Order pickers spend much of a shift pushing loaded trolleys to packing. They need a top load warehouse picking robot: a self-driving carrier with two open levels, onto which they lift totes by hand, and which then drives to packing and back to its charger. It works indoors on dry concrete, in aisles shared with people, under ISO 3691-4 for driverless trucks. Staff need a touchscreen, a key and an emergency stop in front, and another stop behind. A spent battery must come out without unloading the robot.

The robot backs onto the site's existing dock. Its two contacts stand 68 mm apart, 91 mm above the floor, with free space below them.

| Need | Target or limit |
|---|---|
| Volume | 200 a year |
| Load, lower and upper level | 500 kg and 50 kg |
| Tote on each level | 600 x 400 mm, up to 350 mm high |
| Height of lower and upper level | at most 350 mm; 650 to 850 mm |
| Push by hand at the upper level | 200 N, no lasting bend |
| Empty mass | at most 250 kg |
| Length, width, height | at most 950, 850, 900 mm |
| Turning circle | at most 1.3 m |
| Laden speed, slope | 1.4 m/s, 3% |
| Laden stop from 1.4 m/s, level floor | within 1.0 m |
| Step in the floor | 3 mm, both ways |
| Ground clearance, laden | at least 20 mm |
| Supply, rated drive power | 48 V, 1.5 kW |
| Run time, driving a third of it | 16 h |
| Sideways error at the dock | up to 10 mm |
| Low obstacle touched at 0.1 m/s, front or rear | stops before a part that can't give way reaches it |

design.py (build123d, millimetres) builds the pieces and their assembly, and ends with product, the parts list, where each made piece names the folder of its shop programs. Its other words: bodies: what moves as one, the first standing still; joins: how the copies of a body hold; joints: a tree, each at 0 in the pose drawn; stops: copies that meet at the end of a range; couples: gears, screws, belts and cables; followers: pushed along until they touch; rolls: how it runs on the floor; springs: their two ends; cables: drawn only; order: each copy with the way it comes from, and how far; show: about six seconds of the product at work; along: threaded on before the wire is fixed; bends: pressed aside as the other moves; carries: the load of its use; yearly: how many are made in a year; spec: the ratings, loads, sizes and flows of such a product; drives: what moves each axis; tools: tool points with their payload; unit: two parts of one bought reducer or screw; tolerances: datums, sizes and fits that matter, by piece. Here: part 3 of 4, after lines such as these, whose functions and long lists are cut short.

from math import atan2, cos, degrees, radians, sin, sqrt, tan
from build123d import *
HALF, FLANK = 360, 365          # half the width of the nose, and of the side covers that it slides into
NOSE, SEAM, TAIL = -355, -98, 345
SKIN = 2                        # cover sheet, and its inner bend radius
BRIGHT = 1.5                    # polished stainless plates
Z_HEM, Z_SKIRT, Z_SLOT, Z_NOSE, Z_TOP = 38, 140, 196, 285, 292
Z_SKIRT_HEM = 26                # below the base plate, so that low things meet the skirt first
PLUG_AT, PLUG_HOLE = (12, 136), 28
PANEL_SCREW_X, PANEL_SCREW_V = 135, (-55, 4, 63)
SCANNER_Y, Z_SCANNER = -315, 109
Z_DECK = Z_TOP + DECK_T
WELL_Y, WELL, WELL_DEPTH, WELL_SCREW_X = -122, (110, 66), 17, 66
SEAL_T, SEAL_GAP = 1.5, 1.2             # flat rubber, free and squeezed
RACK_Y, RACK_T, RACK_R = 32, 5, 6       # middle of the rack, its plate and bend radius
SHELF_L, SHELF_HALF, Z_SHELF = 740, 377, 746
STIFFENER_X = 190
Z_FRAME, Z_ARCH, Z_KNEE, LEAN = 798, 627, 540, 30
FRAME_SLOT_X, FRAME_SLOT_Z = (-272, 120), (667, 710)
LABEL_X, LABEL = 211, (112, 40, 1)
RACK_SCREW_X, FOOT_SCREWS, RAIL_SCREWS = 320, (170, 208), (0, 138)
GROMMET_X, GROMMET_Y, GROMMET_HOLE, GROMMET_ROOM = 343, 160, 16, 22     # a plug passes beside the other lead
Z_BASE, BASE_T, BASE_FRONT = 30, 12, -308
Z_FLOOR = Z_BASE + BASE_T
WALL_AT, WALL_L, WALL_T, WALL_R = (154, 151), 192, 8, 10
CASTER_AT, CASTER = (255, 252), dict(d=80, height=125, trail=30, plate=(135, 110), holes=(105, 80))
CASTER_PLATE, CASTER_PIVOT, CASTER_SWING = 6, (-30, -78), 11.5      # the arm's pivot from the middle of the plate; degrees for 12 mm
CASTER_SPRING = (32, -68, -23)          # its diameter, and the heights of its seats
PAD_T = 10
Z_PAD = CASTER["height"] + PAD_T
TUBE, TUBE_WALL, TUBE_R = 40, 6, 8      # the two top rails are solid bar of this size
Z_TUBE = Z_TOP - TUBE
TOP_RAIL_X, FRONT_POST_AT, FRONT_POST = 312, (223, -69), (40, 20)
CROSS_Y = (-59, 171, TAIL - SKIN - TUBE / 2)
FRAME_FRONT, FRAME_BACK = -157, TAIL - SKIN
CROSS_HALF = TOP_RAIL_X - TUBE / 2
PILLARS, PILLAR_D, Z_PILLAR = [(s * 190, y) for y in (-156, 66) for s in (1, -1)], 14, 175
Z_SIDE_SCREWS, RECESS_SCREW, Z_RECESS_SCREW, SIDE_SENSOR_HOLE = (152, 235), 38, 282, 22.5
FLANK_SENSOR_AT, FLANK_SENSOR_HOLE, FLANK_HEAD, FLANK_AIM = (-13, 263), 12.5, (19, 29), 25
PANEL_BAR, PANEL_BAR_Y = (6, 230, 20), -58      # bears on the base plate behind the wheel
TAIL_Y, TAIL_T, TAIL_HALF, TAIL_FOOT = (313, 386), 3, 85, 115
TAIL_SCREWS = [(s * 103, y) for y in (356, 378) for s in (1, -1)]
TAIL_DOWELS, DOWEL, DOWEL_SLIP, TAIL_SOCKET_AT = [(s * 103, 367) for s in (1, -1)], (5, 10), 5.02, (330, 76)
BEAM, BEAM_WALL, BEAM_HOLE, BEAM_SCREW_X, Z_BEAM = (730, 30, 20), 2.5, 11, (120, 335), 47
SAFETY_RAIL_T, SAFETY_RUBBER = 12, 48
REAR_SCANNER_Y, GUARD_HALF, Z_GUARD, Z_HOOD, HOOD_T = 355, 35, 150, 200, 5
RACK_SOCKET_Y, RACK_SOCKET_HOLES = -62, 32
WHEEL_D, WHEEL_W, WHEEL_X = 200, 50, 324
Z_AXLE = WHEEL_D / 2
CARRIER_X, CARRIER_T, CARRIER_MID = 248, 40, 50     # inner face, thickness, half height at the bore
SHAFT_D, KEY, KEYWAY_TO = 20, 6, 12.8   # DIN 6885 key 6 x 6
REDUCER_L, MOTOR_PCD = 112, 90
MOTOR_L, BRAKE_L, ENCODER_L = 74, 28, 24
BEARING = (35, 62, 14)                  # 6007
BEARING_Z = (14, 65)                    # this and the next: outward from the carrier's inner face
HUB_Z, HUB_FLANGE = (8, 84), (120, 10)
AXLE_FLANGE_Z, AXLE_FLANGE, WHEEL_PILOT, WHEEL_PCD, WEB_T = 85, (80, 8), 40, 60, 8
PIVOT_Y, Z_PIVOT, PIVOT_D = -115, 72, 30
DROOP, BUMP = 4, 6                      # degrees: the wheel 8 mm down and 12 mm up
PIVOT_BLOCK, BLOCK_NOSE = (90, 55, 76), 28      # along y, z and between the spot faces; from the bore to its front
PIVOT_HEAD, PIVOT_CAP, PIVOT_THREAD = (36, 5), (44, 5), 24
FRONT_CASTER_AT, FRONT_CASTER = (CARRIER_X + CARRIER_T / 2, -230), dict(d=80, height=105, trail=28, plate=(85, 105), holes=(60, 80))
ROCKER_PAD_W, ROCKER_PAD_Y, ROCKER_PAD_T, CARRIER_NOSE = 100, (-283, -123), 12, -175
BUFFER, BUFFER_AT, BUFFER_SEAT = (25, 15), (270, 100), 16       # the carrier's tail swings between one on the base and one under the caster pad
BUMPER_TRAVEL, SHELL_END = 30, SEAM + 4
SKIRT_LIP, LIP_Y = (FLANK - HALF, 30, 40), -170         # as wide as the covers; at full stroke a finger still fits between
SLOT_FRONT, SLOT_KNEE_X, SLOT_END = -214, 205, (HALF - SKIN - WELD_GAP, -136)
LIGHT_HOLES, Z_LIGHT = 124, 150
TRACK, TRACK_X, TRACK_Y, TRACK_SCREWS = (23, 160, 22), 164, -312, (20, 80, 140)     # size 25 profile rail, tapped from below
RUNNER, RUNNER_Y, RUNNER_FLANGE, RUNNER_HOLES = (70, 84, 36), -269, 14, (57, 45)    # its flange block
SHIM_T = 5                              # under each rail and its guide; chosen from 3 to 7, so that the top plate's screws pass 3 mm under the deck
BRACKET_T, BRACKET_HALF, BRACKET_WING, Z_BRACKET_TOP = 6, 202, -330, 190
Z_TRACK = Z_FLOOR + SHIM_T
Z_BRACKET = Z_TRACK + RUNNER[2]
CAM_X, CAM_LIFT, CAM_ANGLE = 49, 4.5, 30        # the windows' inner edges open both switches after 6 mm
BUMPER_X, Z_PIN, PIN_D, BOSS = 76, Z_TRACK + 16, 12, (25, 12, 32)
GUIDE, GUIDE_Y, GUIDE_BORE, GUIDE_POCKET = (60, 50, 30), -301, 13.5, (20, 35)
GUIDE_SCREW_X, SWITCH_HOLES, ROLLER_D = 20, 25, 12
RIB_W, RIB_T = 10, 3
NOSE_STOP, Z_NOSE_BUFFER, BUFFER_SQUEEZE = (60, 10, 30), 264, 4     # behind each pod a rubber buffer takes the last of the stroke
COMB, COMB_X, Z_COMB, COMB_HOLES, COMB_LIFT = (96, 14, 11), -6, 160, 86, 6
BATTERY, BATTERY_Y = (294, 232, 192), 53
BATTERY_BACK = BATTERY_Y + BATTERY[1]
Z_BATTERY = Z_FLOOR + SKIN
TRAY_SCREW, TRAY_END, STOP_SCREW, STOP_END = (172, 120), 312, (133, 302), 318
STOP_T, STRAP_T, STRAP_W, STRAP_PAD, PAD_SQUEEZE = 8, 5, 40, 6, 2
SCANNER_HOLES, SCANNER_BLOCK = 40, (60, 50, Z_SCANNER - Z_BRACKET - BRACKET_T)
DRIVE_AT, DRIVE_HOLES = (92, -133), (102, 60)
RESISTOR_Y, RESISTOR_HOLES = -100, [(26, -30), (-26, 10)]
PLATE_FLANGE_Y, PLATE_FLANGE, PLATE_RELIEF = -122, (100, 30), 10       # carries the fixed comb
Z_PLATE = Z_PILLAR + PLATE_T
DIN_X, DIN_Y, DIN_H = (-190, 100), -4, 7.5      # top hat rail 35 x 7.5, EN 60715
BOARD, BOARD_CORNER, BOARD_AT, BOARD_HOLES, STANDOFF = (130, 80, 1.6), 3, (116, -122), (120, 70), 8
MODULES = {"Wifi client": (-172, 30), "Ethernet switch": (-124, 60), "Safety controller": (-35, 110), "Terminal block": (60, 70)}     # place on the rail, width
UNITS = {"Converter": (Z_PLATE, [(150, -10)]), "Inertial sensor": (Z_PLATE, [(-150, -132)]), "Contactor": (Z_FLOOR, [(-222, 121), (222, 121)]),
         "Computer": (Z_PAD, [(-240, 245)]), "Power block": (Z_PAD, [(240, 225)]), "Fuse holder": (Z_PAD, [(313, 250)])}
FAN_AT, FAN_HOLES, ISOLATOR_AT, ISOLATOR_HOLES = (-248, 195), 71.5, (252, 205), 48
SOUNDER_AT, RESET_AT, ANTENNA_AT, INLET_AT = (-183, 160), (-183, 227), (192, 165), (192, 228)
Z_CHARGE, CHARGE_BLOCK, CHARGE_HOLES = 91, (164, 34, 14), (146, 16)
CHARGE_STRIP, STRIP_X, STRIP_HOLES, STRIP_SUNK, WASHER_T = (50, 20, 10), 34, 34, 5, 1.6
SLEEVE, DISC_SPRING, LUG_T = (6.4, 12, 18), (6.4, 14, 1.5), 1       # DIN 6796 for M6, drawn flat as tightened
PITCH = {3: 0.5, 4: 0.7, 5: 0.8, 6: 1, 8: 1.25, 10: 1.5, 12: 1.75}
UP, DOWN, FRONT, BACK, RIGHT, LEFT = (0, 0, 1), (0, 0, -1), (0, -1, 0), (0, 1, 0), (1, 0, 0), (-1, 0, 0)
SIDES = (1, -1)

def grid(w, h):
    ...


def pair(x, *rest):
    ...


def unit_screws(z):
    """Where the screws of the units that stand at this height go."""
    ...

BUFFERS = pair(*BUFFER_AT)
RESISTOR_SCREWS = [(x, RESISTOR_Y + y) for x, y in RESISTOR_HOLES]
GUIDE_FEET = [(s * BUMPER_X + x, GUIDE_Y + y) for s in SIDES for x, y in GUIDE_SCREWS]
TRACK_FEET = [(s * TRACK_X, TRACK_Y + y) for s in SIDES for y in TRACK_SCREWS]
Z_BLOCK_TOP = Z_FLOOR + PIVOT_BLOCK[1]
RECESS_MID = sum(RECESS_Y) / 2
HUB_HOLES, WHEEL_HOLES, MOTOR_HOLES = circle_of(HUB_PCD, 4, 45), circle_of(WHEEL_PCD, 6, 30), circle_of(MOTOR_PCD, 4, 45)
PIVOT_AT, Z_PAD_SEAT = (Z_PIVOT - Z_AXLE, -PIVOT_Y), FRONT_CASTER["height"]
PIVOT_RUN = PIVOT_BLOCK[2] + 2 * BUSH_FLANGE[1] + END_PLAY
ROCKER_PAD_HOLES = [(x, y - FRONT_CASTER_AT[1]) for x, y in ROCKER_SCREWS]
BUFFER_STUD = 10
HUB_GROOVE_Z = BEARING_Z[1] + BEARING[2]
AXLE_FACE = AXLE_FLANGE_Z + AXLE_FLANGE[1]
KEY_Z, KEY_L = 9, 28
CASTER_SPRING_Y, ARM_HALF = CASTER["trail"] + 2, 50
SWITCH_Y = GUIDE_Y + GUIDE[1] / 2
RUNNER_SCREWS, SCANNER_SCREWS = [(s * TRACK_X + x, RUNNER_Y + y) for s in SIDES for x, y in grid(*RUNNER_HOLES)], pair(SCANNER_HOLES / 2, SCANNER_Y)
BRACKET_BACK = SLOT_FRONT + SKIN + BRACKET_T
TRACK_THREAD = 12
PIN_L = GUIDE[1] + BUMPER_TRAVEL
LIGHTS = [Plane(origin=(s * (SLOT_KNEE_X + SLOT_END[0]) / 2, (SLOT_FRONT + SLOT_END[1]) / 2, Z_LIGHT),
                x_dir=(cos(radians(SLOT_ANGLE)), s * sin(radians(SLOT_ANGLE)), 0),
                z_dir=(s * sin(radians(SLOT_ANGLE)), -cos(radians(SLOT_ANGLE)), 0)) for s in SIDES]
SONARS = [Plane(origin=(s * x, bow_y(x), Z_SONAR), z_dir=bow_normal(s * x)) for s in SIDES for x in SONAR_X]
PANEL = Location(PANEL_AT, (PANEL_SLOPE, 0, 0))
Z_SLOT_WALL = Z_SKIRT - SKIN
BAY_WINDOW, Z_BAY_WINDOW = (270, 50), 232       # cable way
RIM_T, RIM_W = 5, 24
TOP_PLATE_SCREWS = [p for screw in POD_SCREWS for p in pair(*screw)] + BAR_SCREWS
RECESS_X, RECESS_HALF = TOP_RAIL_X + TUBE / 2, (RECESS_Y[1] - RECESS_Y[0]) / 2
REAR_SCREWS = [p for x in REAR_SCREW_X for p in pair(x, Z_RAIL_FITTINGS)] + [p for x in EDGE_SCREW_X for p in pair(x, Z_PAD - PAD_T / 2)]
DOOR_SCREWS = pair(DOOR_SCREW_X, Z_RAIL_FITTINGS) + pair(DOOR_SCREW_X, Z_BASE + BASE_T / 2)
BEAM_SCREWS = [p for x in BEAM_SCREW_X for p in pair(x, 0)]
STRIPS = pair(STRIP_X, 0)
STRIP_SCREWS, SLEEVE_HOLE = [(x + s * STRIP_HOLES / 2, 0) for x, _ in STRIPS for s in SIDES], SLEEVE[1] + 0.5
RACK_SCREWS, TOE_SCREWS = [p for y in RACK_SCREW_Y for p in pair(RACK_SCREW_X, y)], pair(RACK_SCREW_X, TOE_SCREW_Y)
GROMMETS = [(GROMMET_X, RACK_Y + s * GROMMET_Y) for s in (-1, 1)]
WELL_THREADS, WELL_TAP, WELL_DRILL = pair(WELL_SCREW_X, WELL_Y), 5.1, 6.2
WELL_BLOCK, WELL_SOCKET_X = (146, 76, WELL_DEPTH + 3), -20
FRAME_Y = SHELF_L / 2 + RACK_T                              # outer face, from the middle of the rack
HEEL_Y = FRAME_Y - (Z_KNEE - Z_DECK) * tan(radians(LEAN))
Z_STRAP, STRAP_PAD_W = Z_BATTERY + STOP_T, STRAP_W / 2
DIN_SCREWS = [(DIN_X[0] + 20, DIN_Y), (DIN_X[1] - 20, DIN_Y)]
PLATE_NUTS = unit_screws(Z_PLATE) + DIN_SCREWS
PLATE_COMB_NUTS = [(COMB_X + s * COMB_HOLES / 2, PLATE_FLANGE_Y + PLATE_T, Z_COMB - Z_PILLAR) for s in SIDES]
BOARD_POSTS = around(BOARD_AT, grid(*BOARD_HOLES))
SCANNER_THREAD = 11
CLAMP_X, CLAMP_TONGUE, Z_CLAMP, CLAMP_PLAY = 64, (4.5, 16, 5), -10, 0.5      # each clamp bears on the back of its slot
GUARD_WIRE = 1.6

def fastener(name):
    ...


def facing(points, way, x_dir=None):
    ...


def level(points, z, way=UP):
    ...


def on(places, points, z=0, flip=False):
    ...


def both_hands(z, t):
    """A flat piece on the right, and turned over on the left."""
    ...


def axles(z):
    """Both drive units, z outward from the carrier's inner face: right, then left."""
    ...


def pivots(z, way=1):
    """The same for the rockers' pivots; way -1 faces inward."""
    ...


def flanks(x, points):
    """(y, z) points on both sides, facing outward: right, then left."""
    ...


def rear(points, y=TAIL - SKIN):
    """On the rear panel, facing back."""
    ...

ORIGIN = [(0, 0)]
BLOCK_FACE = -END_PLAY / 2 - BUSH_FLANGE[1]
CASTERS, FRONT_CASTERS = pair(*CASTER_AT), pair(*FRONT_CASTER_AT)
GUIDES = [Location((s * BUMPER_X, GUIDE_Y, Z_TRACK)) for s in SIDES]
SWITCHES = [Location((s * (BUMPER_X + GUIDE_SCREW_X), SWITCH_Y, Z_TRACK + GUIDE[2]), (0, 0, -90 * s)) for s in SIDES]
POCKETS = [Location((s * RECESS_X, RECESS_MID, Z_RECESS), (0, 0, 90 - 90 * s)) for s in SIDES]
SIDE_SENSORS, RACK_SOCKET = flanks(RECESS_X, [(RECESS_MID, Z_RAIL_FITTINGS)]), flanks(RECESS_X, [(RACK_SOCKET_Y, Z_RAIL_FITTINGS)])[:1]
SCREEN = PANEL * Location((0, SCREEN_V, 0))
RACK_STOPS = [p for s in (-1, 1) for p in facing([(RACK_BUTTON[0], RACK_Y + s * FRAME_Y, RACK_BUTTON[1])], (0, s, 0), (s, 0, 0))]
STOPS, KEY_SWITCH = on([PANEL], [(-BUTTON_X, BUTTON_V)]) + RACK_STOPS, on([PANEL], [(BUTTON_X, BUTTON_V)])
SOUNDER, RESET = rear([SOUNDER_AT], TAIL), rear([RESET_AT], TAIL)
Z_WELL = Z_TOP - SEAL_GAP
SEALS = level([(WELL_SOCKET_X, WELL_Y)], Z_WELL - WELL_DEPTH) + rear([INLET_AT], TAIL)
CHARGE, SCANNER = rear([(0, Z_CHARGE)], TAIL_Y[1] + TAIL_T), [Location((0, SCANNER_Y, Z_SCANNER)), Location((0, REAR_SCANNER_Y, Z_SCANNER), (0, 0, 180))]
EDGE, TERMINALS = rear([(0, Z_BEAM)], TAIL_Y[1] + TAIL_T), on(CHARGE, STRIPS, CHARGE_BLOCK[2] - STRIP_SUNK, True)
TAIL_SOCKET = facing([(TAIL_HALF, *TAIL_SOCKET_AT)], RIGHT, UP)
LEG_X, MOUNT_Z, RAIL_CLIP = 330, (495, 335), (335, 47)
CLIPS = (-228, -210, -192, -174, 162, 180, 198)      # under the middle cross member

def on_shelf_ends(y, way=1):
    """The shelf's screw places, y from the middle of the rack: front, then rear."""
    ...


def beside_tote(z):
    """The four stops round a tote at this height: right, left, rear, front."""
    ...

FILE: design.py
def on_leg(s, z, lift=0):
    """A point on the inner face of the front (-1) or rear (1) right leg, lifted off it."""
    lean = radians(LEAN)
    return (LEG_X, RACK_Y + s * (HEEL_Y + (z - Z_DECK) * tan(lean) - (RACK_T + lift) / cos(lean)), z)


PLACES = {
    # chassis
    "Base plate": level(ORIGIN, Z_BASE),
    "Caster wall": [Location((s * WALL_AT[0], WALL_AT[1], Z_FLOOR), (0, 0, 45 - 45 * s)) for s in SIDES],
    "Caster pad": [Plane(origin=(s * WALL_AT[0], WALL_AT[1], Z_PAD - PAD_T * (s > 0)), x_dir=(s, 0, 0), z_dir=(0, 0, s)).location for s in SIDES],
    "Pillar": level(PILLARS, Z_BASE), "Pivot block": facing([(x, PIVOT_Y, Z_PIVOT) for x in (CARRIER_X + BLOCK_FACE, PIVOT_BLOCK[2] - CARRIER_X - BLOCK_FACE)], LEFT, UP),
    "Front post": level(pair(*FRONT_POST_AT), Z_BLOCK_TOP),
    "Post": level(pair(TOP_RAIL_X, CROSS_Y[1]) + pair(TOP_RAIL_X, CROSS_Y[2]), Z_PAD),
    "Top rail right": facing([(TOP_RAIL_X, FRAME_FRONT, Z_TUBE + TUBE / 2)], BACK, LEFT),
    "Top rail left": facing([(-TOP_RAIL_X, FRAME_FRONT, Z_TUBE + TUBE / 2)], BACK, LEFT),
    "Cross member": facing([(-CROSS_HALF, y, Z_TUBE + TUBE / 2) for y in CROSS_Y[:2]], RIGHT, BACK),
    "Rear cross member": facing([(-CROSS_HALF, CROSS_Y[2], Z_TUBE + TUBE / 2)], RIGHT, BACK),
    # rockers
    "Carrier": facing([(CARRIER_X, 0, Z_AXLE), (-CARRIER_X - CARRIER_T, 0, Z_AXLE)], RIGHT, UP),
    "Carrier bush": [p for both in zip(pivots(BLOCK_FACE), pivots(BLOCK_FACE - PIVOT_BLOCK[2], -1)) for p in both],
    "Pivot pin": pivots(0), "Pivot cap": pivots(-PIVOT_RUN, -1), "Rocker pad": level(FRONT_CASTERS, Z_PAD_SEAT),
    "Buffer": level(BUFFERS, CASTER["height"], DOWN) + level(BUFFERS, Z_FLOOR) + facing(pair(TOP_RAIL_X, FRAME_FRONT, Z_NOSE_BUFFER), FRONT),
    "Front caster plate": level(FRONT_CASTERS, Z_PAD_SEAT), "Front caster fork": level(FRONT_CASTERS, Z_PAD_SEAT),
    "Front caster wheel": facing([(x, y + FRONT_CASTER["trail"], FRONT_CASTER["d"] / 2) for x, y in FRONT_CASTERS], RIGHT),
    # drive units
    "Hub housing": axles(0), "Axle": axles(0), "Bearing spacer": axles(BEARING_Z[0] + BEARING[2]),
    "Bearing inner ring": [p * Location((0, 0, z)) for p in axles(0) for z in BEARING_Z],
    "Bearing outer ring": [p * Location((0, 0, z)) for p in axles(0) for z in BEARING_Z],
    "Axle circlip": axles(BEARING_Z[0] - 1.5), "Hub circlip": axles(HUB_GROOVE_Z),
    "Wheel centre": axles(0), "Tyre": axles(WHEEL_X - WHEEL_W / 2 - CARRIER_X),
    "Reducer case": axles(0), "Reducer input": axles(-REDUCER_L), "Reducer output": axles(0), "Key": on(axles(KEY_Z), [(6.5 + KEY / 2, 0)]),
    "Motor stator": axles(-REDUCER_L), "Motor rotor": axles(-REDUCER_L),
    "Motor brake": axles(-REDUCER_L - MOTOR_L), "Motor encoder": axles(-REDUCER_L - MOTOR_L - BRAKE_L),
    "Caster plate": level(CASTERS, CASTER["height"]), "Caster fork": level(CASTERS, CASTER["height"]), "Caster arm": level(CASTERS, CASTER["height"]),
    "Caster spring": level([(x, y + CASTER_SPRING_Y) for x, y in CASTERS], CASTER["height"] + CASTER_SPRING[1]),
    "Caster wheel": facing([(x, y + CASTER["trail"], CASTER["d"] / 2) for x, y in CASTERS], RIGHT),
    # bumper
    "Skirt": level(ORIGIN, Z_SKIRT_HEM), "Skirt lip": level(pair((HALF + FLANK) / 2, LIP_Y), Z_SKIRT_HEM), "Slot floor": level(ORIGIN, Z_SKIRT - SKIN), "Skirt rib": both_hands(Z_BRACKET, RIB_T),
    "Bumper bracket": level(ORIGIN, Z_BRACKET), "Bumper boss": facing(pair(BUMPER_X, GUIDE_Y - BUMPER_TRAVEL, Z_PIN), FRONT, RIGHT),
    "Bumper shim": both_hands(Z_FLOOR, SHIM_T), "Bumper rail": level(pair(TRACK_X, TRACK_Y), Z_TRACK), "Bumper runner": level(pair(TRACK_X, RUNNER_Y), Z_TRACK),
    "Bumper guide": GUIDES, "Lead comb": facing([(COMB_X, BRACKET_BACK, Z_COMB)], BACK, RIGHT) + facing([(COMB_X, PLATE_FLANGE_Y, Z_COMB)], FRONT, RIGHT),
    "Bumper spring": facing(pair(BUMPER_X, GUIDE_Y - BUMPER_TRAVEL, Z_PIN), BACK),
    "Guide pin": facing(pair(BUMPER_X, GUIDE_Y + GUIDE[1], Z_PIN), BACK),
    "Limit switch": SWITCHES, "Switch plunger": SWITCHES,
    # nose
    "Slot wall": level(ORIGIN, Z_SLOT_WALL), "Light bar": [p.location for p in LIGHTS],
    "Nose wall": level(ORIGIN, Z_SLOT), "Nose floor": level(ORIGIN, Z_SLOT), "Bay wall": level(ORIGIN, Z_SLOT + SKIN),

    "Edge trim": facing([(0, SLOT_FRONT, Z_BAY_WINDOW)], BACK, RIGHT),
    "Pod rim": both_hands(Z_NOSE - RIM_T, RIM_T), "Nose bar": level(ORIGIN, Z_NOSE - RIM_T),
    "Nose stop": level(pair(HALF - SKIN - NOSE_STOP[0] / 2, FRAME_FRONT - BUFFER[1] + BUFFER_SQUEEZE - BUMPER_TRAVEL), Z_NOSE - RIM_T),
    "Panel ledge": [PANEL * Location((-PANEL_SCREW_X, 0, -BRIGHT - RIM_T)), PANEL * Location((PANEL_SCREW_X, 0, -BRIGHT), (0, 180, 0))],
    "Top plate": level(ORIGIN, Z_NOSE), "Control plate": [PANEL],
    "Touchscreen": [SCREEN], "Screen glass": [SCREEN],
    "Screen clamp": [SCREEN * Location((s * CLAMP_X, 0, 0), (0, 0, 90 - 90 * s)) for s in SIDES],
    "Stop body": STOPS, "Stop mushroom": STOPS, "Stop contacts": STOPS, "Key switch": KEY_SWITCH, "Key contacts": KEY_SWITCH,
    "Sonar": [p.location for p in SONARS],
    "Ring nut": (on([STOPS[0], *KEY_SWITCH], ORIGIN, -BRIGHT, True) + on(RACK_STOPS, ORIGIN, -RACK_T, True)
                 + on([p.location for p in SONARS], ORIGIN, -SKIN - 0.06, True) + on(SEALS[:1], ORIGIN, WELL_DEPTH - WELL_BLOCK[2], True)
                 + on(rear([INLET_AT, ANTENNA_AT, SOUNDER_AT, RESET_AT]), ORIGIN, 0, True) + on(SIDE_SENSORS, ORIGIN, -TUBE, True)
                 + on(TAIL_SOCKET, ORIGIN, -TAIL_T, True)),
    "Scanner bracket": level([(0, SCANNER_Y)], Z_BRACKET + BRACKET_T), "Scanner": SCANNER,
    # sides and rear
    "Side panel right": level(ORIGIN, Z_HEM), "Side panel left": level(ORIGIN, Z_HEM), "Side pocket": POCKETS, "Pocket sill": POCKETS,
    "Panel bar": level(pair(FLANK - SKIN - PANEL_BAR[0] / 2, PANEL_BAR_Y), Z_FLOOR), "Blanking plug": flanks(FLANK, [PLUG_AT]),
    "Side sensor": SIDE_SENSORS, "Flank sensor": flanks(RECESS_X, [FLANK_SENSOR_AT]), "Rack socket": RACK_SOCKET,
    "Rear panel": facing([(0, TAIL, 0)], FRONT, RIGHT), "Fan": rear([FAN_AT]), "Fan guard": on(rear([FAN_AT]), ORIGIN, -25, True),
    "Isolator": rear([ISOLATOR_AT]), "Isolator knob": rear([ISOLATOR_AT]), "Antenna": rear([ANTENNA_AT], TAIL),
    "Sounder": SOUNDER, "Sounder base": SOUNDER, "Reset button": RESET, "Reset contacts": RESET, "Charge socket": on(SEALS[1:], ORIGIN, SEAL_GAP),
    "Battery door": facing([(0, TAIL + SKIN, 0)], FRONT, RIGHT), "Scanner hood": level([(0, TAIL + SKIN)], Z_HOOD),
    "Tail bracket": level(ORIGIN, Z_FLOOR), "Tail plate": facing([(0, TAIL_Y[1] + TAIL_T, 0)], FRONT, RIGHT),
    "Edge beam": EDGE, "Edge rail": on(EDGE, ORIGIN, BEAM[2]), "Edge rubber": on(EDGE, ORIGIN, BEAM[2] + SAFETY_RAIL_T), "Tail socket": TAIL_SOCKET,
    "Charge block": CHARGE, "Charge strip": on(CHARGE, STRIPS, CHARGE_BLOCK[2] - STRIP_SUNK),
    "Terminal sleeve": TERMINALS, "Cable lug": on(TERMINALS, ORIGIN, SLEEVE[2]), "Disc spring": on(TERMINALS, ORIGIN, SLEEVE[2] + LUG_T + WASHER_T),
    # deck and rack
    "Deck": level(ORIGIN, Z_TOP), "Deck well": level([(0, WELL_Y)], Z_WELL), "Well gasket": level([(0, WELL_Y)], Z_WELL),
    "Socket seal": SEALS, "Module socket": on(SEALS[:1], ORIGIN, SEAL_GAP),
    "Front frame": level([(0, RACK_Y)], Z_DECK), "Rear frame": level([(0, RACK_Y)], Z_DECK),
    "Side rail": [Location((RACK_SCREW_X, RACK_Y, Z_DECK)), Location((-RACK_SCREW_X, RACK_Y, Z_DECK + RACK_T), (0, 180, 0))],
    "Deck stop": beside_tote(Z_DECK)[2:], "Tote stop": beside_tote(Z_DECK + RACK_T)[:2] + beside_tote(Z_SHELF),
    "Shelf": level([(0, RACK_Y)], Z_SHELF), "Shelf stiffener": level(pair(STIFFENER_X, RACK_Y), Z_SHELF - SKIN),
    "Label holder": facing([(LABEL_X, RACK_Y - FRAME_Y, sum(FRAME_SLOT_Z) / 2)], FRONT, RIGHT),
    "Grommet": level(GROMMETS, Z_DECK + RACK_T),
    "Cable mount": [p for s in (-1, 1) for p in facing([on_leg(s, z) for z in MOUNT_Z], (0, -s * cos(radians(LEAN)), sin(radians(LEAN))), RIGHT)]
    + level([RAIL_CLIP], Z_DECK + RACK_T) + level([(x, CROSS_Y[1]) for x in CLIPS], Z_TUBE, DOWN),
    # supply and controls
    "Battery tray": level(ORIGIN, Z_FLOOR), "Battery": level([(0, BATTERY_Y)], Z_BATTERY), "Battery stop": level([(0, BATTERY_BACK)], Z_BATTERY),
    "Battery strap": level([(0, BATTERY_BACK)], Z_STRAP), "Strap pad": level([(0, BATTERY_BACK - STRAP_PAD_W)], Z_BATTERY + BATTERY[2] - PAD_SQUEEZE),
    "Servo drive": [Location((s * DRIVE_AT[0], DRIVE_AT[1], Z_FLOOR), (0, 0, 90 - 90 * s)) for s in SIDES], "Braking resistor": level([(0, RESISTOR_Y)], Z_FLOOR),
    "Electrical plate": level(ORIGIN, Z_PILLAR), "DIN rail": level([(0, DIN_Y)], Z_PLATE),
    "Interface board": level([BOARD_AT], Z_PILLAR + STANDOFF),
    **{name: level(points, z) for name, (z, points) in UNITS.items()},
    **{name: level([(x, DIN_Y)], Z_PLATE + DIN_H) for name, (x, _) in MODULES.items()},
}

# Guide pins and the screws of pivots, drive units, wheels, casters and rack go in with medium thread-locker
FASTENERS = {
    "Hub screw": ("ISO4762 M8x60", on(axles(CARRIER_T + HUB_FLANGE[1]), HUB_HOLES)),
    "Motor screw": ("ISO4762 M6x20", on(axles(-REDUCER_L - 10), MOTOR_HOLES, flip=True)),
    "Wheel screw": ("ISO7380 M8x16", on(axles(AXLE_FACE + WEB_T), WHEEL_HOLES)),
    "Pivot screw": ("ISO4017 M10x25", pivots(-PIVOT_RUN - PIVOT_CAP[1], -1)),
    "Rocker screw": ("ISO4762 M10x25", on(PLACES["Rocker pad"], ROCKER_PAD_HOLES, ROCKER_PAD_T)),
    "Caster screw": ("ISO4762 M10x16", on(PLACES["Caster plate"], grid(*CASTER["holes"]), -CASTER_PLATE, True)
                     + on(PLACES["Front caster plate"], grid(*FRONT_CASTER["holes"]), -CASTER_PLATE, True)),
    "Guide screw": ("ISO10642 M6x30", level(GUIDE_FEET, Z_BASE, DOWN)),
    "Rail screw": ("ISO10642 M6x25", level(TRACK_FEET, Z_BASE, DOWN)),
    "Runner screw": ("ISO4762 M6x20", level(RUNNER_SCREWS, Z_BRACKET - RUNNER_FLANGE, DOWN)),
    "Switch screw": ("ISO4762 M4x25", on(SWITCHES, pair(SWITCH_HOLES / 2, 0), 16)),
    "Comb screw": ("ISO7380 M4x16", on(PLACES["Lead comb"], pair(COMB_HOLES / 2, 0), COMB[2])),
    "Light nut": ("CLINCH M4", on(PLACES["Light bar"], pair(LIGHT_HOLES / 2, 0), -SKIN, True)),
    "Light screw": ("ISO7380 M4x10", on(PLACES["Light bar"], pair(LIGHT_HOLES / 2, 0), 3)),
    "Top plate screw": ("ISO7380 M4x8", level(TOP_PLATE_SCREWS, Z_NOSE + BRIGHT)),
    "Panel screw": ("ISO7380 M4x8", on([PANEL], [p for v in PANEL_SCREW_V for p in pair(PANEL_SCREW_X, v)])),
    "Clamp screw": ("ISO4026 M4x12", on([SCREEN], pair(CLAMP_X, 0), -BRIGHT - 12, True)),
    "Bracket screw": ("ISO7380 M4x35", level(SCANNER_SCREWS, Z_BRACKET, DOWN)),
    "Scanner screw": ("ISO7380 M4x12", level(pair(SCANNER_HOLES / 2, REAR_SCANNER_Y), Z_SCANNER - TAIL_T, DOWN)),
    "Side screw": ("ISO7380 M6x12", rear([p for z in Z_SIDE_SCREWS for p in pair(TOP_RAIL_X, z)], TAIL)
                   + flanks(RECESS_X + SKIN, [(RECESS_MID + s * RECESS_SCREW, Z_RECESS_SCREW) for s in SIDES])),
    "Flank nut": ("ISO4035 M12x1", on(PLACES["Flank sensor"], ORIGIN, -TUBE, True)),
    "Rear screw": ("ISO7380 M5x12", rear(REAR_SCREWS, TAIL)),
    "Door screw": ("ISO7380 M5x12", rear(DOOR_SCREWS, TAIL + SKIN)),
    "Tail screw": ("ISO7380 M6x12", level(TAIL_SCREWS, Z_FLOOR + TAIL_T)),
    "Socket screw": ("ISO7380 M4x25", on(RACK_SOCKET, pair(RACK_SOCKET_HOLES / 2, 0), 20)),
    "Fan screw": ("ISO7380 M4x35", on(PLACES["Fan"], grid(FAN_HOLES, FAN_HOLES), SKIN)),
    "Fan nut": ("ISO10511 M4", on(PLACES["Fan guard"], grid(FAN_HOLES, FAN_HOLES), GUARD_WIRE)),
    "Isolator screw": ("ISO7380 M4x12", on(PLACES["Isolator"], grid(ISOLATOR_HOLES, ISOLATOR_HOLES), SKIN)),
    "Block screw": ("ISO7380 M4x25", on(CHARGE, grid(*CHARGE_HOLES), CHARGE_BLOCK[2])),
    "Block nut": ("ISO10511 M4", on(CHARGE, grid(*CHARGE_HOLES), -TAIL_T, True)),
    "Strip washer": ("ISO7089 M6", on(CHARGE, STRIP_SCREWS, 0, True) + on(PLACES["Cable lug"], ORIGIN, LUG_T)),
    "Strip screw": ("ISO4762 M6x20", on(CHARGE, STRIP_SCREWS, -WASHER_T, True)),
    "Terminal screw": ("ISO4762 M6x30", on(PLACES["Disc spring"], ORIGIN, DISC_SPRING[2])),
    "Edge screw": ("ISO7380 M5x12", on(EDGE, BEAM_SCREWS, BEAM[2] - BEAM_WALL, True)),
    "Tail dowel": (f"ISO2338 {DOWEL[0]}x{DOWEL[1]}", level(TAIL_DOWELS, Z_FLOOR + TAIL_T - DOWEL[1])),
    "Well screw": ("ISO4762 M4x25", level(WELL_THREADS, Z_WELL - WELL_BLOCK[2], DOWN)),
    "Deck screw": ("ISO7380 M6x12", level(TOE_SCREWS, Z_DECK + RACK_T)),
    "Rack screw": ("ISO7380 M6x20", level(RACK_SCREWS, Z_DECK + RACK_T)),
    "Shelf washer": ("ISO7089 M6", on_shelf_ends(FRAME_Y)),
    "Shelf screw": ("ISO7380 M6x20", on_shelf_ends(FRAME_Y + WASHER_T)),
    "Shelf nut": ("ISO7040 M6", on_shelf_ends(SHELF_L / 2 - SKIN, -1)),
    "Tray screw": ("ISO7380 M6x12", level(pair(*TRAY_SCREW), Z_BATTERY)),
    "Stop screw": ("ISO7380 M6x25", level(pair(*STOP_SCREW), Z_STRAP + STRAP_T)),
    "Drive screw": ("ISO7380 M4x12", on(PLACES["Servo drive"], grid(*DRIVE_HOLES), 4)),
    "Chassis screw": ("ISO7380 M4x10", level(RESISTOR_SCREWS + unit_screws(Z_FLOOR), Z_FLOOR + SKIN) + level(unit_screws(Z_PAD), Z_PAD + SKIN)),
    "Plate screw": ("ISO7380 M6x12", level(PILLARS, Z_PLATE)),
    "Plate nut": ("CLINCH M4", level(PLATE_NUTS, Z_PILLAR, DOWN) + facing([(x, y, Z_PILLAR + z) for x, y, z in PLATE_COMB_NUTS], BACK)),
    "Unit screw": ("ISO7380 M4x8", level(unit_screws(Z_PLATE), Z_PLATE + SKIN) + level(DIN_SCREWS, Z_PLATE + 1)),
    "Board standoff": (f"STANDOFF M3x{STANDOFF}", level(BOARD_POSTS, Z_PILLAR)),
    "Board screw": ("ISO7380 M3x6", level(BOARD_POSTS, Z_PILLAR + STANDOFF + BOARD[2])),
}
PLACES.update({name: places for name, (_, places) in FASTENERS.items()})


def placed(name, piece=None):
    piece = fastener(FASTENERS[name][0]) if piece is None else piece
    return [place * piece for place in PLACES[name]]


# ================================================================ the product
def each(name, *numbers):
    return [f"{name}-{k}" for k in numbers or range(1, len(PLACES[name]) + 1)]


def every(*names):
    return [copy for name in names for copy in each(name)]


def share(k, *names):
    """The copies of the right (0) or left (1) side."""
    return [copy for name in names for n in [len(PLACES[name]) // 2] for copy in each(name)[k * n:(k + 1) * n]]


def put(copies, way=UP, travel=300):
    return {"put": copies, "from": list(way), "travel": travel}


def along_z(copies, travel=None, sign=1):
    """Steps that bring copies in along their own axis."""
    ways = {}
    for copy in copies:
        name, number = copy.rsplit("-", 1)
        way = PLACES[name][int(number) - 1].z_axis.direction * sign
        ways.setdefault(tuple(round(v, 5) + 0 for v in way), []).append(copy)
    size = FASTENERS.get(name, ("",))[0]
    travel = travel or (int(size.split("x")[1]) + 3 if size.startswith(("ISO4762", "ISO7380", "ISO4026", "ISO4017", "ISO10642")) else 16)
    return [put(found, way, travel) for way, found in ways.items()]


def screws(name, *numbers):
    return along_z(each(name, *numbers))


def group(name, steps):
    return {"group": name, "steps": steps}


def thread(male, d, start, end, pitch=None):
    return {"male": male, "d": d, "pitch": pitch or PITCH[d], "from": list(start), "to": list(end)}


def tapped_holes(d, points, way, depth):
    return [thread(False, d, Vector(p), Vector(p) + Vector(way) * depth) for p in points]


def barrel(length):
    return [thread(True, 22, (0, 0, -0.5), (0, 0, -length), 1.5)]


def made(name, material, finish, **more):
    return {name: {"folder": name.lower().replace(" ", "_"), "material": material, "finish": finish, **more}}


def bought(name, what, finish, grams, material="steel", **more):
    return {name: {"bought": what, "finish": finish, "material": material, "grams": grams, **more}}


S235, S355, DC01, STAINLESS, ALUMINIUM = "mild steel S235", "structural steel S355", "steel DC01", "stainless steel 304", "aluminium 6061-T6"
CHASSIS, BODY, RACK, WHITE, TEAL = "#3c3f44 paint", "#b0aeab paint", "#8a878c paint", "#d8d5e2 paint", "#1c6f82 paint"
ZINC, POLISHED, BLACK = "zinc steel", "polished stainless steel", "black plastic"
MOTOR = "brushless servo motor 48 V 750 W 3000 rpm, size 80, with safety-rated sine encoder and 24 V brake 3.2 N m for emergency stops of 1 kJ"
REDUCER = "planetary reducer 20:1, size 90, 110 N m"
WHEEL = "polyurethane drive wheel 200 x 50 on an iron centre, 600 kg"
REAR_SWIVEL = "sprung twin-wheel swivel caster 80 mm, polyurethane, 350 kg, preload 800 N, 220 N/mm, travel 12 mm"
FRONT_SWIVEL = "swivel caster 80 mm, polyurethane, 300 kg"
BALL_BEARING, LIMIT = "ball bearing 6007-2RS 35x62x14", "roller plunger limit switch 24 V 2 A, positive opening at 3 mm, travel 5.5 mm"
PROFILE_RAIL, PUSH = "profile rail guide size 25, rail 160 long, with one flange block", "reset push button 22 mm, 1 NO, 24 V 3 A"
HMI, STOP = "touchscreen 4.3 inch 24 V 5 W with panel clamps", "emergency stop button 22 mm, 40 mm head, 2 NC, 24 V 3 A"
KEYED, SOUND, MAIN = "three-position key switch 22 mm 24 V 3 A", "panel sounder 22 mm 24 V 0.5 W", "battery isolator switch 48 V 100 A, with auxiliary contact"
SAFETY_EDGE = "pressure-sensitive safety edge 730x30x60 on its rail, four-wire, 24 V, trips at 8 mm, overtravel 25 mm at 250 N"
CHASSIS_PIECES = ["Base plate", "Caster wall", "Caster pad", "Pillar", "Pivot block", "Front post", "Post", "Top rail right", "Top rail left", "Cross member",
                  "Rear cross member"]

PIECES = {
    **{k: v for name in CHASSIS_PIECES for k, v in made(name, S235, CHASSIS).items()},
    **made("Carrier", S235, ZINC), **made("Hub housing", "steel C45", "blackened steel"), **made("Axle", "steel C45", "blackened steel"),
    **made("Bearing spacer", S235, "blackened steel"),
    **made("Pivot pin", "steel C45", "steel"), **made("Pivot cap", S235, ZINC), **made("Rocker pad", S355, ZINC),
    **made("Skirt", DC01, BODY), **made("Skirt lip", S235, BODY), **made("Slot floor", DC01, BODY), **made("Bumper bracket", S235, BODY),
    **made("Skirt rib", S235, BODY), **made("Bumper boss", S235, BODY), **made("Bumper shim", S235, ZINC),
    **made("Bumper guide", ALUMINIUM, "anodised aluminium"), **made("Bumper spring", "spring steel", "blackened steel"),
    **made("Slot wall", DC01, BODY), **made("Nose wall", DC01, BODY), **made("Nose floor", DC01, BODY), **made("Bay wall", DC01, BODY),
    **made("Pod rim", S235, BODY), **made("Panel ledge", S235, BODY), **made("Nose bar", S235, BODY), **made("Nose stop", S235, BODY),
    **made("Top plate", STAINLESS, POLISHED), **made("Control plate", STAINLESS, POLISHED), **made("Pocket sill", STAINLESS, POLISHED),
    **made("Scanner bracket", ALUMINIUM, "aluminium"),
    **made("Side panel right", DC01, BODY), **made("Side panel left", DC01, BODY), **made("Side pocket", DC01, BODY),
    **made("Panel bar", S235, BODY), **made("Rear panel", DC01, BODY), **made("Battery door", DC01, BODY), **made("Scanner hood", S235, BODY),
    **made("Tail bracket", S235, BODY), **made("Tail plate", S235, BODY), **made("Edge beam", S235, BODY),
    **made("Charge block", "phenolic laminate", BLACK), **made("Charge strip", "copper", "nickel"),
    **made("Deck", S235, TEAL), **made("Deck well", ALUMINIUM, "aluminium"), **made("Well gasket", "rubber NBR", "black rubber"),
    **made("Front frame", S355, RACK), **made("Rear frame", S355, RACK), **made("Side rail", S235, WHITE),
    **made("Deck stop", S235, TEAL), **made("Tote stop", S235, WHITE),
    **made("Shelf", DC01, WHITE), **made("Shelf stiffener", DC01, WHITE), **made("Label holder", "acrylic", "#7f8c7a plastic"),
    **made("Battery tray", DC01, ZINC), **made("Battery stop", S235, ZINC), **made("Battery strap", S235, ZINC), **made("Strap pad", "foam", "black foam"),
    **made("Electrical plate", "galvanised steel DX51D", ZINC), **made("Interface board", "FR4", "green"),
    **bought("Carrier bush", "flanged bronze bush 30x36x25, oil impregnated", "bronze", 60, "sintered bronze"),
    **bought("Buffer", "rubber buffer 25x15 with M6 stud", "black rubber", 15, "rubber", threads=[thread(True, 6, (0, 0, 0), (0, 0, -BUFFER_STUD))]),
    **bought("Bearing inner ring", BALL_BEARING, "steel", 50), **bought("Bearing outer ring", BALL_BEARING, "steel", 105),
    **bought("Axle circlip", "circlip DIN 471 35x1.5", "blackened steel", 4, "spring steel", flexible=True),
    **bought("Hub circlip", "circlip DIN 472 62x2", "blackened steel", 11, "spring steel", flexible=True),
    **bought("Wheel centre", WHEEL, "dark grey paint", 2500, "cast iron"), **bought("Tyre", WHEEL, "#b5451f plastic", 520, "polyurethane"),
    **bought("Reducer case", REDUCER, "aluminium", 2500, threads=tapped_holes(8, HUB_HOLES, DOWN, 10)
             + tapped_holes(6, [(x, y, -REDUCER_L) for x, y in MOTOR_HOLES], UP, 14)),
    **bought("Reducer input", REDUCER, "steel", 550), **bought("Reducer output", REDUCER, "steel", 750),
    **bought("Key", "parallel key DIN 6885 6x6x28", "steel", 8),
    **bought("Motor stator", MOTOR, "black paint", 1900), **bought("Motor rotor", MOTOR, "steel", 750),
    **bought("Motor brake", MOTOR, "dark grey paint", 650), **bought("Motor encoder", MOTOR, BLACK, 120, "PA6"),
    **bought("Caster plate", REAR_SWIVEL, ZINC, 1050), **bought("Caster fork", REAR_SWIVEL, ZINC, 520), **bought("Caster arm", REAR_SWIVEL, ZINC, 520),
    **bought("Caster spring", REAR_SWIVEL, "blackened steel", 130, "spring steel"), **bought("Caster wheel", REAR_SWIVEL, "#b5451f plastic", 800, "polyurethane"),
    **bought("Front caster plate", FRONT_SWIVEL, ZINC, 650), **bought("Front caster fork", FRONT_SWIVEL, ZINC, 450),
    **bought("Front caster wheel", FRONT_SWIVEL, "#b5451f plastic", 520, "polyurethane"),
    **bought("Bumper rail", PROFILE_RAIL, "steel", 510, threads=tapped_holes(6, [(0, y) for y in TRACK_SCREWS], UP, TRACK_THREAD)),
    **bought("Bumper runner", PROFILE_RAIL, "steel", 590), **bought("Lead comb", "strain relief comb for 13 leads of 4 mm", BLACK, 14, "PA6"),
    **bought("Guide pin", "shoulder screw ISO 7379 12x80, M10", "blackened steel", 95, threads=[thread(True, 10, (0, 0, -PIN_L), (0, 0, -PIN_L - 16))]),
    **bought("Limit switch", LIMIT, "#2c4f8f plastic", 110, "zinc"), **bought("Switch plunger", LIMIT, "steel", 10),
    **bought("Light bar", "LED light bar, multicolour, 24 V 3 W", "#dfe8e6 plastic", 40, "PC"),
    **bought("Touchscreen", HMI, "#6a7084 plastic", 230, "ABS"), **bought("Screen glass", HMI, "#28426b plastic", 20, "glass"),
    **bought("Screen clamp", HMI, ZINC, 6, threads=tapped_holes(4, [(0, 0, Z_CLAMP)], UP, CLAMP_TONGUE[2])),
    **bought("Stop body", STOP, BLACK, 20, "PA6", threads=barrel(20)), **bought("Stop mushroom", STOP, "#480b14 plastic", 15, "PA6"),
    **bought("Stop contacts", STOP, BLACK, 30, "PA6"),
    **bought("Key switch", KEYED, BLACK, 35, "PA6", threads=barrel(20)), **bought("Key contacts", KEYED, BLACK, 25, "PA6"),
    **bought("Sounder", SOUND, BLACK, 15, "PA6", threads=barrel(20)), **bought("Sounder base", SOUND, BLACK, 20, "PA6"),
    **bought("Sonar", "ultrasonic sensor 22 mm 24 V 0.5 W", "#1b3480 plastic", 40, "PBT", threads=barrel(45)),
    **bought("Side sensor", "ultrasonic safety sensor 22 mm, wide lobe, 24 V 1 W", BLACK, 50, "PBT", threads=barrel(50)),
    **bought("Flank sensor", "ultrasonic safety sensor M12 with angled head, lobe 34 degrees, 24 V 1 W", BLACK, 35, "PBT", threads=[thread(True, 12, (0, 0, -20), (0, 0, -50), 1)]),
    **bought("Reset button", PUSH, "#2456a8 plastic", 15, "PA6", threads=barrel(20)), **bought("Reset contacts", PUSH, BLACK, 20, "PA6"),
    **bought("Ring nut", "panel nut M22x1.5", BLACK, 3, "PA6", threads=[thread(False, 22, (0, 0, 0), (0, 0, 5), 1.5)]),
    **bought("Scanner", "safety laser scanner 270 degrees 24 V 4 W", BLACK, 250, "PC", threads=tapped_holes(4, pair(SCANNER_HOLES / 2, 0, 0), UP, SCANNER_THREAD)),
    **bought("Blanking plug", "snap-in blanking plug 28", "#a9a7a4 plastic", 3, "HDPE"),
    **bought("Fan", "fan 80x80x25 24 V 2 W", BLACK, 85, "PBT"), **bought("Fan guard", "wire finger guard 80x80", ZINC, 14),
    **bought("Isolator", MAIN, BLACK, 260, "PA6", threads=tapped_holes(4, grid(ISOLATOR_HOLES, ISOLATOR_HOLES), DOWN, 12)),
    **bought("Isolator knob", MAIN, "red plastic", 20, "PA6"),
    **bought("Antenna", "Wi-Fi puck antenna, panel mount", BLACK, 45, "ABS", threads=barrel(12)),
    **bought("Module socket", "capped panel socket 22 mm for top modules, 24 V 2 A", "nickel", 60, "zinc", threads=barrel(14)),
    **bought("Charge socket", "capped panel socket 22 mm for a mains charger, 48 V 15 A, with pilot contacts", "nickel", 60, "zinc", threads=barrel(14)),
    **bought("Tail socket", "hybrid panel socket 22 mm with elbow plug, two poles 48 V 30 A and four signal poles", BLACK, 70, "PA6", threads=barrel(14)),
    **bought("Edge rail", SAFETY_EDGE, "aluminium", 510, "aluminium", threads=tapped_holes(5, BEAM_SCREWS, UP, SAFETY_RAIL_T - 1)),
    **bought("Edge rubber", SAFETY_EDGE, "black rubber", 400, "rubber"),
    **bought("Terminal sleeve", "contact sleeve 6.4x12x18, tinned copper", "tin", 13, "copper"),
    **bought("Disc spring", "conical spring washer DIN 6796 M6", "blackened steel", 1.4, "spring steel"),
    **bought("Socket seal", "sealing washer 22x32x1.5", "black rubber", 1, "rubber"),
    **bought("Rack socket", "junction box with two M8 sockets, 24 V 3 A", BLACK, 45, "PBT"),
    **bought("Cable lug", "ring terminal M6 for 6 mm2", "tin", 4, "copper"),
    **bought("Grommet", f"slit cable grommet {GROMMET_HOLE}", "black rubber", 2, "rubber"), **bought("Cable mount", "open self-adhesive cable clip", "dark grey plastic", 1, "PA6"),
    **bought("Edge trim", "edge trim, U-profile for 2 mm sheet", "black rubber", 8, "rubber"),
    **bought("Battery", "LiFePO4 battery pack 48 V 60 Ah with BMS protection, thermistors and a switched charge port fused 20 A", "#2456a8 paint", 30000),
    **bought("Servo drive", "servo drive 48 V 20 A, 60 A peak, CAN, safe torque off, brake and encoder outputs", "black paint", 700, "aluminium"),
    **bought("Braking resistor", "braking resistor 3 ohm 100 W, aluminium clad", "aluminium", 260, "aluminium"),
    **bought("DIN rail", "DIN rail 35x7.5", ZINC, 65),
    **bought("Computer", "fanless navigation computer 24 V 25 W", "dark grey paint", 1100, "aluminium"),
    **bought("Converter", "DC converter 48 V to 24 V 10 A, with remote on and off", "aluminium", 300, "aluminium"),
    **bought("Inertial sensor", "inertial sensor, USB 5 V 0.3 W", "#d9701e paint", 55, "aluminium"),
    **bought("Contactor", "DC contactor 48 V 100 A with precharge, coil 24 V 3 W", BLACK, 350, "PBT"),
    **bought("Fuse holder", "fuse holder with fuse 63 A 58 V", BLACK, 110, "PBT"),
    **bought("Ethernet switch", "Ethernet switch, 5 ports, DIN rail, 24 V 3 W", "#2c4f8f plastic", 220, "PC"),
    **bought("Wifi client", "Wi-Fi client, DIN rail, 24 V 4 W", "dark grey plastic", 160, "PC"),
    **bought("Safety controller", "two-channel safety controller with speed monitor and Ethernet, DIN rail, 24 V 8 W", "yellow plastic", 520, "PC"),
    **bought("Terminal block", "fused terminal block, DIN rail, 24 V 10 A", "light grey plastic", 220, "PA6"),
    **bought("Power block", "two-pole distribution block 125 A, with branch fuses 10 A and 40 A", "grey plastic", 320, "PA6"),
    **{name: {"bought": size, "finish": ZINC} for name, (size, _) in FASTENERS.items()},
}

HANDS = list(enumerate(("right", "left")))
SHELL = ["Skirt", "Skirt lip", "Skirt rib", "Slot floor", "Slot wall", "Bumper bracket", "Bumper boss", "Nose wall", "Nose floor", "Bay wall", "Pod rim", "Panel ledge", "Nose bar",
         "Nose stop"]
ON_SHELL = (every("Bumper runner", "Runner screw", "Guide pin", "Light bar", "Light nut", "Light screw", "Edge trim", "Top plate", "Top plate screw", "Control plate",
                  "Panel screw", "Touchscreen", "Screen glass", "Screen clamp", "Clamp screw", "Key switch", "Key contacts", "Sonar", "Scanner bracket", "Bracket screw")
            + [f"{name}-1" for name in ("Stop body", "Stop mushroom", "Stop contacts", "Scanner", "Lead comb")] + each("Comb screw", 1, 2) + each("Ring nut", 1, 2, 5, 6, 7, 8))


def front_caster_screws(k):
    return each("Caster screw")[8 + 4 * k:12 + 4 * k]


BODIES = {
    "chassis": ["Base plate-1"],
    **{f"{hand} carrier": share(k, "Carrier", "Pivot pin", "Pivot cap", "Pivot screw", "Rocker pad", "Rocker screw", "Front caster plate", "Hub housing", "Bearing outer ring",
                                "Hub circlip", "Reducer case", "Motor stator", "Motor brake", "Motor encoder", "Hub screw", "Motor screw") + front_caster_screws(k) for k, hand in HANDS},
    **{f"{hand} wheel": share(k, "Axle", "Bearing inner ring", "Bearing spacer", "Axle circlip", "Wheel centre", "Tyre", "Wheel screw", "Reducer output", "Key") for k, hand in HANDS},
    **{f"{hand} rotor": share(k, "Motor rotor", "Reducer input") for k, hand in HANDS},
    **{f"caster fork {k + 1}": share(k, "Caster fork", "Caster spring") for k, _ in HANDS}, **{f"caster arm {k + 1}": share(k, "Caster arm") for k, _ in HANDS},
    **{f"caster fork {n}": [copy] for n, copy in enumerate(each("Front caster fork"), 3)},
    **{f"caster wheel {n}": [copy] for n, copy in enumerate(every("Caster wheel", "Front caster wheel"), 1)},
    "bumper": every(*SHELL) + ON_SHELL,
    **{f"{hand} plunger": share(k, "Switch plunger") for k, hand in HANDS},
}


def joined(how, first, second):
    """Each of the second copies to its share of the first."""
    return [[first[k * len(first) // len(second)], copy, how] for k, copy in enumerate(second)]


RACK_CLIPS, INNER_CLIPS = each("Cable mount")[:5], each("Cable mount")[5:]
JOINS = [
    # MIG fillet welds; the finished pivot blocks are held in line on one mandrel, and take seams along their front and rear edges only, 23 mm or more from the bore
    *joined("weld", each("Base plate"), every("Caster wall", "Pillar", "Pivot block")), *joined("weld", each("Caster wall"), each("Caster pad")),
    *joined("weld", each("Caster pad", 1, 2, 1, 2), each("Post")), *joined("weld", each("Pivot block"), each("Front post")),
    *joined("weld", each("Top rail right"), each("Post", 1, 3) + every("Cross member", "Rear cross member")),
    *joined("weld", each("Top rail left"), each("Post", 2, 4) + every("Cross member", "Rear cross member")),
    *joined("weld", each("Cross member", 1), each("Front post")),
    # TIG stitch welds
    *joined("weld", each("Skirt"), every("Slot floor", "Skirt lip", "Skirt rib", "Bumper bracket")), *joined("weld", each("Bumper bracket"), each("Bumper boss")),
    *joined("weld", each("Slot wall"), every("Slot floor", "Bumper bracket", "Nose floor", "Bay wall")),
    *joined("weld", each("Nose wall"), every("Nose floor", "Bay wall", "Pod rim", "Nose bar")), *joined("weld", each("Bay wall"), every("Nose floor", "Panel ledge", "Nose bar")),
    *joined("weld", each("Nose bar"), each("Nose stop")), *joined("weld", each("Nose wall"), each("Nose stop")),
    *joined("weld", every("Side panel right", "Side panel left"), each("Side pocket")), *joined("weld", every("Side panel right", "Side panel left"), each("Panel bar")),
    *joined("weld", each("Tail plate"), every("Tail bracket", "Edge beam")), *joined("weld", each("Battery door"), each("Scanner hood")),
    *joined("weld", each("Deck"), each("Deck stop")), *joined("weld", each("Side rail"), each("Tote stop", 1, 2)),
    *joined("weld", each("Shelf"), each("Tote stop", 3, 4, 5, 6)),
    # spot welds
    *joined("weld", each("Shelf"), each("Shelf stiffener")),
    # press fits and catches
    *joined("press", each("Pivot block"), each("Carrier bush")), *joined("press", each("Carrier"), each("Pivot pin")),
    *joined("press", each("Axle"), each("Bearing inner ring")), *joined("press", each("Reducer output"), each("Key")),
    *joined("press", each("Tail bracket"), each("Tail dowel")),
    *joined("snap", each("Axle"), each("Axle circlip")), *joined("snap", each("Hub housing"), each("Hub circlip")),
    # The nuts and standoffs are clinched: the sheet flows into their undercut
    *joined("press", each("Slot wall"), each("Light nut")), *joined("press", each("Electrical plate"), every("Plate nut", "Board standoff")),
    *joined("snap", each("DIN rail"), every(*MODULES)), *joined("snap", every("Side panel right", "Side panel left"), each("Blanking plug")),
    *joined("snap", every("Front frame", "Rear frame"), each("Grommet")), *joined("snap", each("Bay wall"), each("Edge trim")),
    *joined("snap", each("Edge rail"), each("Edge rubber")),
    *joined("press", each("Isolator"), each("Isolator knob")), *joined("press", each("Sounder"), each("Sounder base")),
    # adhesive tape
    *joined("glue", each("Touchscreen"), each("Screen glass")),
    *joined("glue", each("Side pocket"), each("Pocket sill")), *joined("glue", each("Battery strap"), each("Strap pad")),

    *joined("glue", each("Front frame"), each("Label holder") + each("Cable mount", 1, 2)),
    *joined("glue", each("Rear frame"), each("Cable mount", 3, 4)), *joined("glue", each("Side rail", 1), each("Cable mount", 5)),
    *joined("glue", each("Cross member", 2), INNER_CLIPS),
]


def joint(name, kind, on_body, moves, at, axis, **more):
    return {"name": name, "type": kind, "on": on_body, "moves": moves, "at": list(at), "axis": list(axis), **more}


SWIVELS = [("chassis", "arm", at, CASTER) for at in CASTERS] + [(f"{hand} carrier", "fork", FRONT_CASTERS[k], FRONT_CASTER) for k, hand in HANDS]
JOINTS = [
    # The floor sets each rocker: its wheel and its caster both stand on it.
    *[j for (k, hand), s in zip(HANDS, SIDES) for j in (
        joint(f"{hand} suspension", "hinge", "chassis", f"{hand} carrier", (s * (CARRIER_X - PIVOT_RUN / 2), PIVOT_Y, Z_PIVOT), RIGHT, range=[-DROOP, BUMP], holds_by="load"),
        joint(f"{hand} wheel", "hinge", f"{hand} carrier", f"{hand} wheel", (s * WHEEL_X, 0, Z_AXLE), RIGHT),
        joint(f"{hand} rotor", "hinge", f"{hand} carrier", f"{hand} rotor", (s * (CARRIER_X - REDUCER_L), 0, Z_AXLE), RIGHT),
        joint(f"{hand} bumper switch", "slide", "chassis", f"{hand} plunger", (s * BUMPER_X, SWITCH_Y, Z_TRACK + GUIDE[2] + 8), (s, 0, 0), range=[0, CAM_LIFT]))],
    *[joint(f"caster swivel {n}", "hinge", body, f"caster fork {n}", (x, y, caster["height"] - 18), UP) for n, (body, _, (x, y), caster) in enumerate(SWIVELS, 1)],
    *[joint(f"caster spring {n}", "hinge", f"caster fork {n}", f"caster arm {n}", (x, y + CASTER_PIVOT[0], CASTER["height"] + CASTER_PIVOT[1]), RIGHT,
            range=[0, CASTER_SWING], holds_by="load") for n, (x, y) in enumerate(CASTERS, 1)],
    *[joint(f"caster roll {n}", "hinge", f"caster {holder} {n}", f"caster wheel {n}", (x, y + caster["trail"], caster["d"] / 2), RIGHT)
      for n, (_, holder, (x, y), caster) in enumerate(SWIVELS, 1)],
    joint("bumper", "slide", "chassis", "bumper", (0, RUNNER_Y, Z_TRACK + TRACK[2] / 2), BACK, range=[0, BUMPER_TRAVEL]),
]


def rocker(k, hand):
    """Built on the bench with its drive and caster; it goes in from the side, and comes out again by one screw."""
    out, inward = (SIDES[k], 0, 0), (-SIDES[k], 0, 0)
    bearings = [each("Bearing inner ring", n) + each("Bearing outer ring", n) for n in (2 * k + 1, 2 * k + 2)]
    return [
        group(f"{hand} hub", [put(share(k, "Hub housing")), put(bearings[0], out, 80), put(share(k, "Bearing spacer"), out, 70), put(bearings[1], out, 30),
                              put(share(k, "Hub circlip"), out, 10), put(share(k, "Axle"), out, 90), put(share(k, "Axle circlip"), inward, 12)]),
        group(f"{hand} rocker", [put(share(k, "Carrier")), put(share(k, "Pivot pin"), out, 130),
                                 put(share(k, "Reducer case", "Reducer input", "Reducer output"), inward, 60), put(share(k, "Key"), UP, 12),
                                 put([f"@{hand} hub"], out, 50), *along_z(share(k, "Hub screw")),
                                 put(share(k, "Motor stator", "Motor rotor", "Motor brake", "Motor encoder"), inward, 50), *along_z(share(k, "Motor screw")),
                                 put(share(k, "Rocker pad"), UP, 60), *along_z(share(k, "Rocker screw")),
                                 put(share(k, "Front caster plate", "Front caster fork", "Front caster wheel"), DOWN, 110), *along_z(front_caster_screws(k))]),
        put([f"@{hand} rocker"], out, 400), *along_z(share(k, "Pivot cap")), *along_z(share(k, "Pivot screw"))]


def fitting(body, nut, back=None, reach=75):
    """A panel fitting from the front; its nut, and its contact block, from behind."""
    return along_z(body, 80) + along_z(each("Ring nut", nut), 22 if back else reach) + (along_z(back, 10, -1) if back else [])


def side_cover(k, hand):
    inward = (-SIDES[k], 0, 0)
    return [group(f"{hand} cover", [put(each(f"Side panel {hand}")), put(share(k, "Side pocket"), inward, 40), put(share(k, "Panel bar"), inward, 30),
                                    put(share(k, "Pocket sill"), UP, 60), *along_z(share(k, "Blanking plug"))]),
            put([f"@{hand} cover"], (SIDES[k], 0, 0), 100)]


ORDER = [
    put(each("Base plate")), put(each("Caster wall")), put(each("Pillar")), put(each("Pivot block")), put(each("Caster pad")), put(every("Post", "Front post")),
    put(every("Top rail right", "Top rail left")), put(every("Cross member", "Rear cross member")),
    {"put": INNER_CLIPS, "path": [[0, 0, -15], [0, -40, 0], [0, 0, 100]]},
    *along_z(each("Carrier bush"), 30), *along_z(each("Buffer"), 14), *rocker(*HANDS[0]), *rocker(*HANDS[1]),
    *along_z(every("Wheel centre", "Tyre"), 70), *screws("Wheel screw"),
    *[put(share(k, "Caster plate", "Caster fork", "Caster arm", "Caster spring", "Caster wheel"), DOWN, 130) for k, _ in HANDS], *screws("Caster screw", *range(1, 9)),
    put(every("Servo drive", "Braking resistor"), FRONT), *screws("Drive screw"),
    put(each("Contactor")), put(every("Computer", "Power block"), BACK), put(each("Fuse holder"), RIGHT, 100), put(each("Chassis screw"), UP, 260),
    {"put": each("Battery tray"), "path": [[0, 0, 105], [0, 320, 0]]}, *screws("Tray screw"),
    group("electrics", [put(each("Electrical plate")), *screws("Plate nut"), put(each("Board standoff"), DOWN, 15), put(every("Converter", "Inertial sensor", "DIN rail"), UP, 80),
                        put(each("Unit screw"), UP, 80), put(every(*MODULES), UP, 30), put(each("Interface board"), UP, 30), *screws("Board screw"),
                        put(each("Lead comb", 2), FRONT, 20), *screws("Comb screw", 3, 4)]),
    put(["@electrics"], FRONT, 400), *screws("Plate screw"),
    *along_z(each("Flank sensor"), 80), *along_z(each("Flank nut"), 40),
    *[step for k, _ in HANDS for step in fitting(share(k, "Side sensor"), 14 + k, reach=40)], put(each("Rack socket"), RIGHT, 40), *screws("Socket screw"),
    *[group(f"{hand} guide", [put(share(k, "Bumper guide")), put(share(k, "Limit switch", "Switch plunger")), *along_z(share(k, "Switch screw")),
                              put(share(k, "Bumper spring"), FRONT, 70)]) for k, hand in HANDS],
    group("control panel", [put(each("Control plate")), *along_z(every("Touchscreen", "Screen glass"), 50), put(each("Screen clamp", 1), RIGHT, 20), put(each("Screen clamp", 2), LEFT, 20),
                            *screws("Clamp screw"),
                            *fitting(each("Stop body", 1) + each("Stop mushroom", 1), 1, each("Stop contacts", 1)), *fitting(each("Key switch"), 2, each("Key contacts"))]),
    group("bumper", [put(each("Slot wall")), *screws("Light nut"), put(every("Slot floor", "Nose floor"), FRONT, 150), put(each("Bumper bracket"), DOWN, 130),
                     put(each("Bumper boss"), DOWN, 20), put(every("Skirt", "Nose wall"), FRONT, 280), put(each("Skirt lip", 1), RIGHT, 20), put(each("Skirt lip", 2), LEFT, 20), put(each("Skirt rib"), DOWN, 60),
                     put(each("Bay wall")), put(every("Pod rim", "Nose bar"), UP, 30), put(each("Nose stop"), BACK, 30), put(each("Panel ledge"), UP, 90),
                     put(each("Edge trim"), BACK, 10), put(each("Lead comb", 1), BACK, 20), *screws("Comb screw", 1, 2),
                     *along_z(each("Light bar"), 25), *screws("Light screw"), *[step for n in range(1, 5) for step in fitting(each("Sonar", n), 4 + n)],
                     put(each("Scanner bracket")), put(each("Scanner", 1)), *screws("Bracket screw"),
                     *[put(share(k, "Bumper rail", "Bumper runner"), DOWN, 60) for k, _ in HANDS], *screws("Runner screw"),
                     *[put([f"@{hand} guide"], BACK, 250) for _, hand in HANDS], put(each("Guide pin"), BACK, 100),
                     put(["@control panel"], PANEL.z_axis.direction, 120), *screws("Panel screw"), put(each("Top plate")), *screws("Top plate screw")]),
    put(each("Bumper shim"), FRONT, 170), put(["@bumper"], FRONT), *screws("Guide screw"), *screws("Rail screw"),
    group("rear cover", [put(each("Rear panel")), put(every("Fan", "Isolator"), FRONT, 30), put(each("Fan guard"), FRONT, 10), *screws("Fan screw"), *screws("Fan nut"),
                         *screws("Isolator screw"), put(each("Isolator knob"), BACK, 20), *screws("Socket seal", 2), *fitting(each("Charge socket"), 10),
                         *fitting(each("Antenna"), 11), *fitting(each("Sounder"), 12, each("Sounder base")), *fitting(each("Reset button"), 13, each("Reset contacts"))]),
    put(["@rear cover"], BACK, 100), *screws("Rear screw"),
    put(each("Battery"), BACK, 350), {"put": each("Battery stop"), "path": [[0, 0, 2], [0, 80, 0]]},
    group("strap", [put(each("Battery strap")), put(each("Strap pad"), FRONT, 40)]), {"put": ["@strap"], "path": [[0, 0, PAD_SQUEEZE + 1], [0, 120, 0]]}, *screws("Stop screw"),
    group("charge contacts", [put(each("Charge block")), put(each("Charge strip"), BACK, 20), *screws("Strip washer", 1, 2, 3, 4), *screws("Strip screw")]),
    group("tail", [put(each("Tail bracket")), put(each("Tail plate"), BACK, 20), put(each("Edge beam"), BACK, 20), put(each("Tail dowel"), UP, 15),
                   put(each("Scanner", 2), UP, 60), *screws("Scanner screw"), put(["@charge contacts"], BACK, 40), *screws("Block screw"), *screws("Block nut"),
                   *along_z(each("Terminal sleeve"), 25), *along_z(each("Cable lug")), *screws("Strip washer", 5, 6), *along_z(each("Disc spring")), *screws("Terminal screw"),
                   *fitting(each("Tail socket"), 16, reach=30), put(each("Edge rail"), BACK, 40), *screws("Edge screw"), put(each("Edge rubber"), BACK, 20)]),
    {"put": ["@tail"], "path": [[0, 0, 8], [0, 120, 0]]}, *screws("Tail screw"),
    group("door", [put(each("Battery door")), put(each("Scanner hood"), BACK, 20)]), {"put": ["@door"], "path": [[0, 10, 0], [0, 0, 50], [0, 150, 0]]}, *screws("Door screw"),
    group("deck", [put(each("Deck")), put(each("Deck stop"), UP, 30), put(each("Well gasket"), DOWN, 30), put(each("Deck well"), DOWN, 30), *screws("Well screw"),
                   put(each("Socket seal", 1), UP, 40), *fitting(each("Module socket"), 9)]),
    put(["@deck"], UP, 80),
    *[group(f"{hand} rail", [put(share(k, "Side rail")), put(each("Tote stop", k + 1), UP, 30)]) for k, hand in HANDS],
    put(every("Front frame", "Rear frame"), UP, 60), *[put([f"@{hand} rail"], UP, 60) for _, hand in HANDS], *screws("Rack screw"), *screws("Deck screw"), put(each("Grommet"), UP, 15), *along_z(RACK_CLIPS, 10),
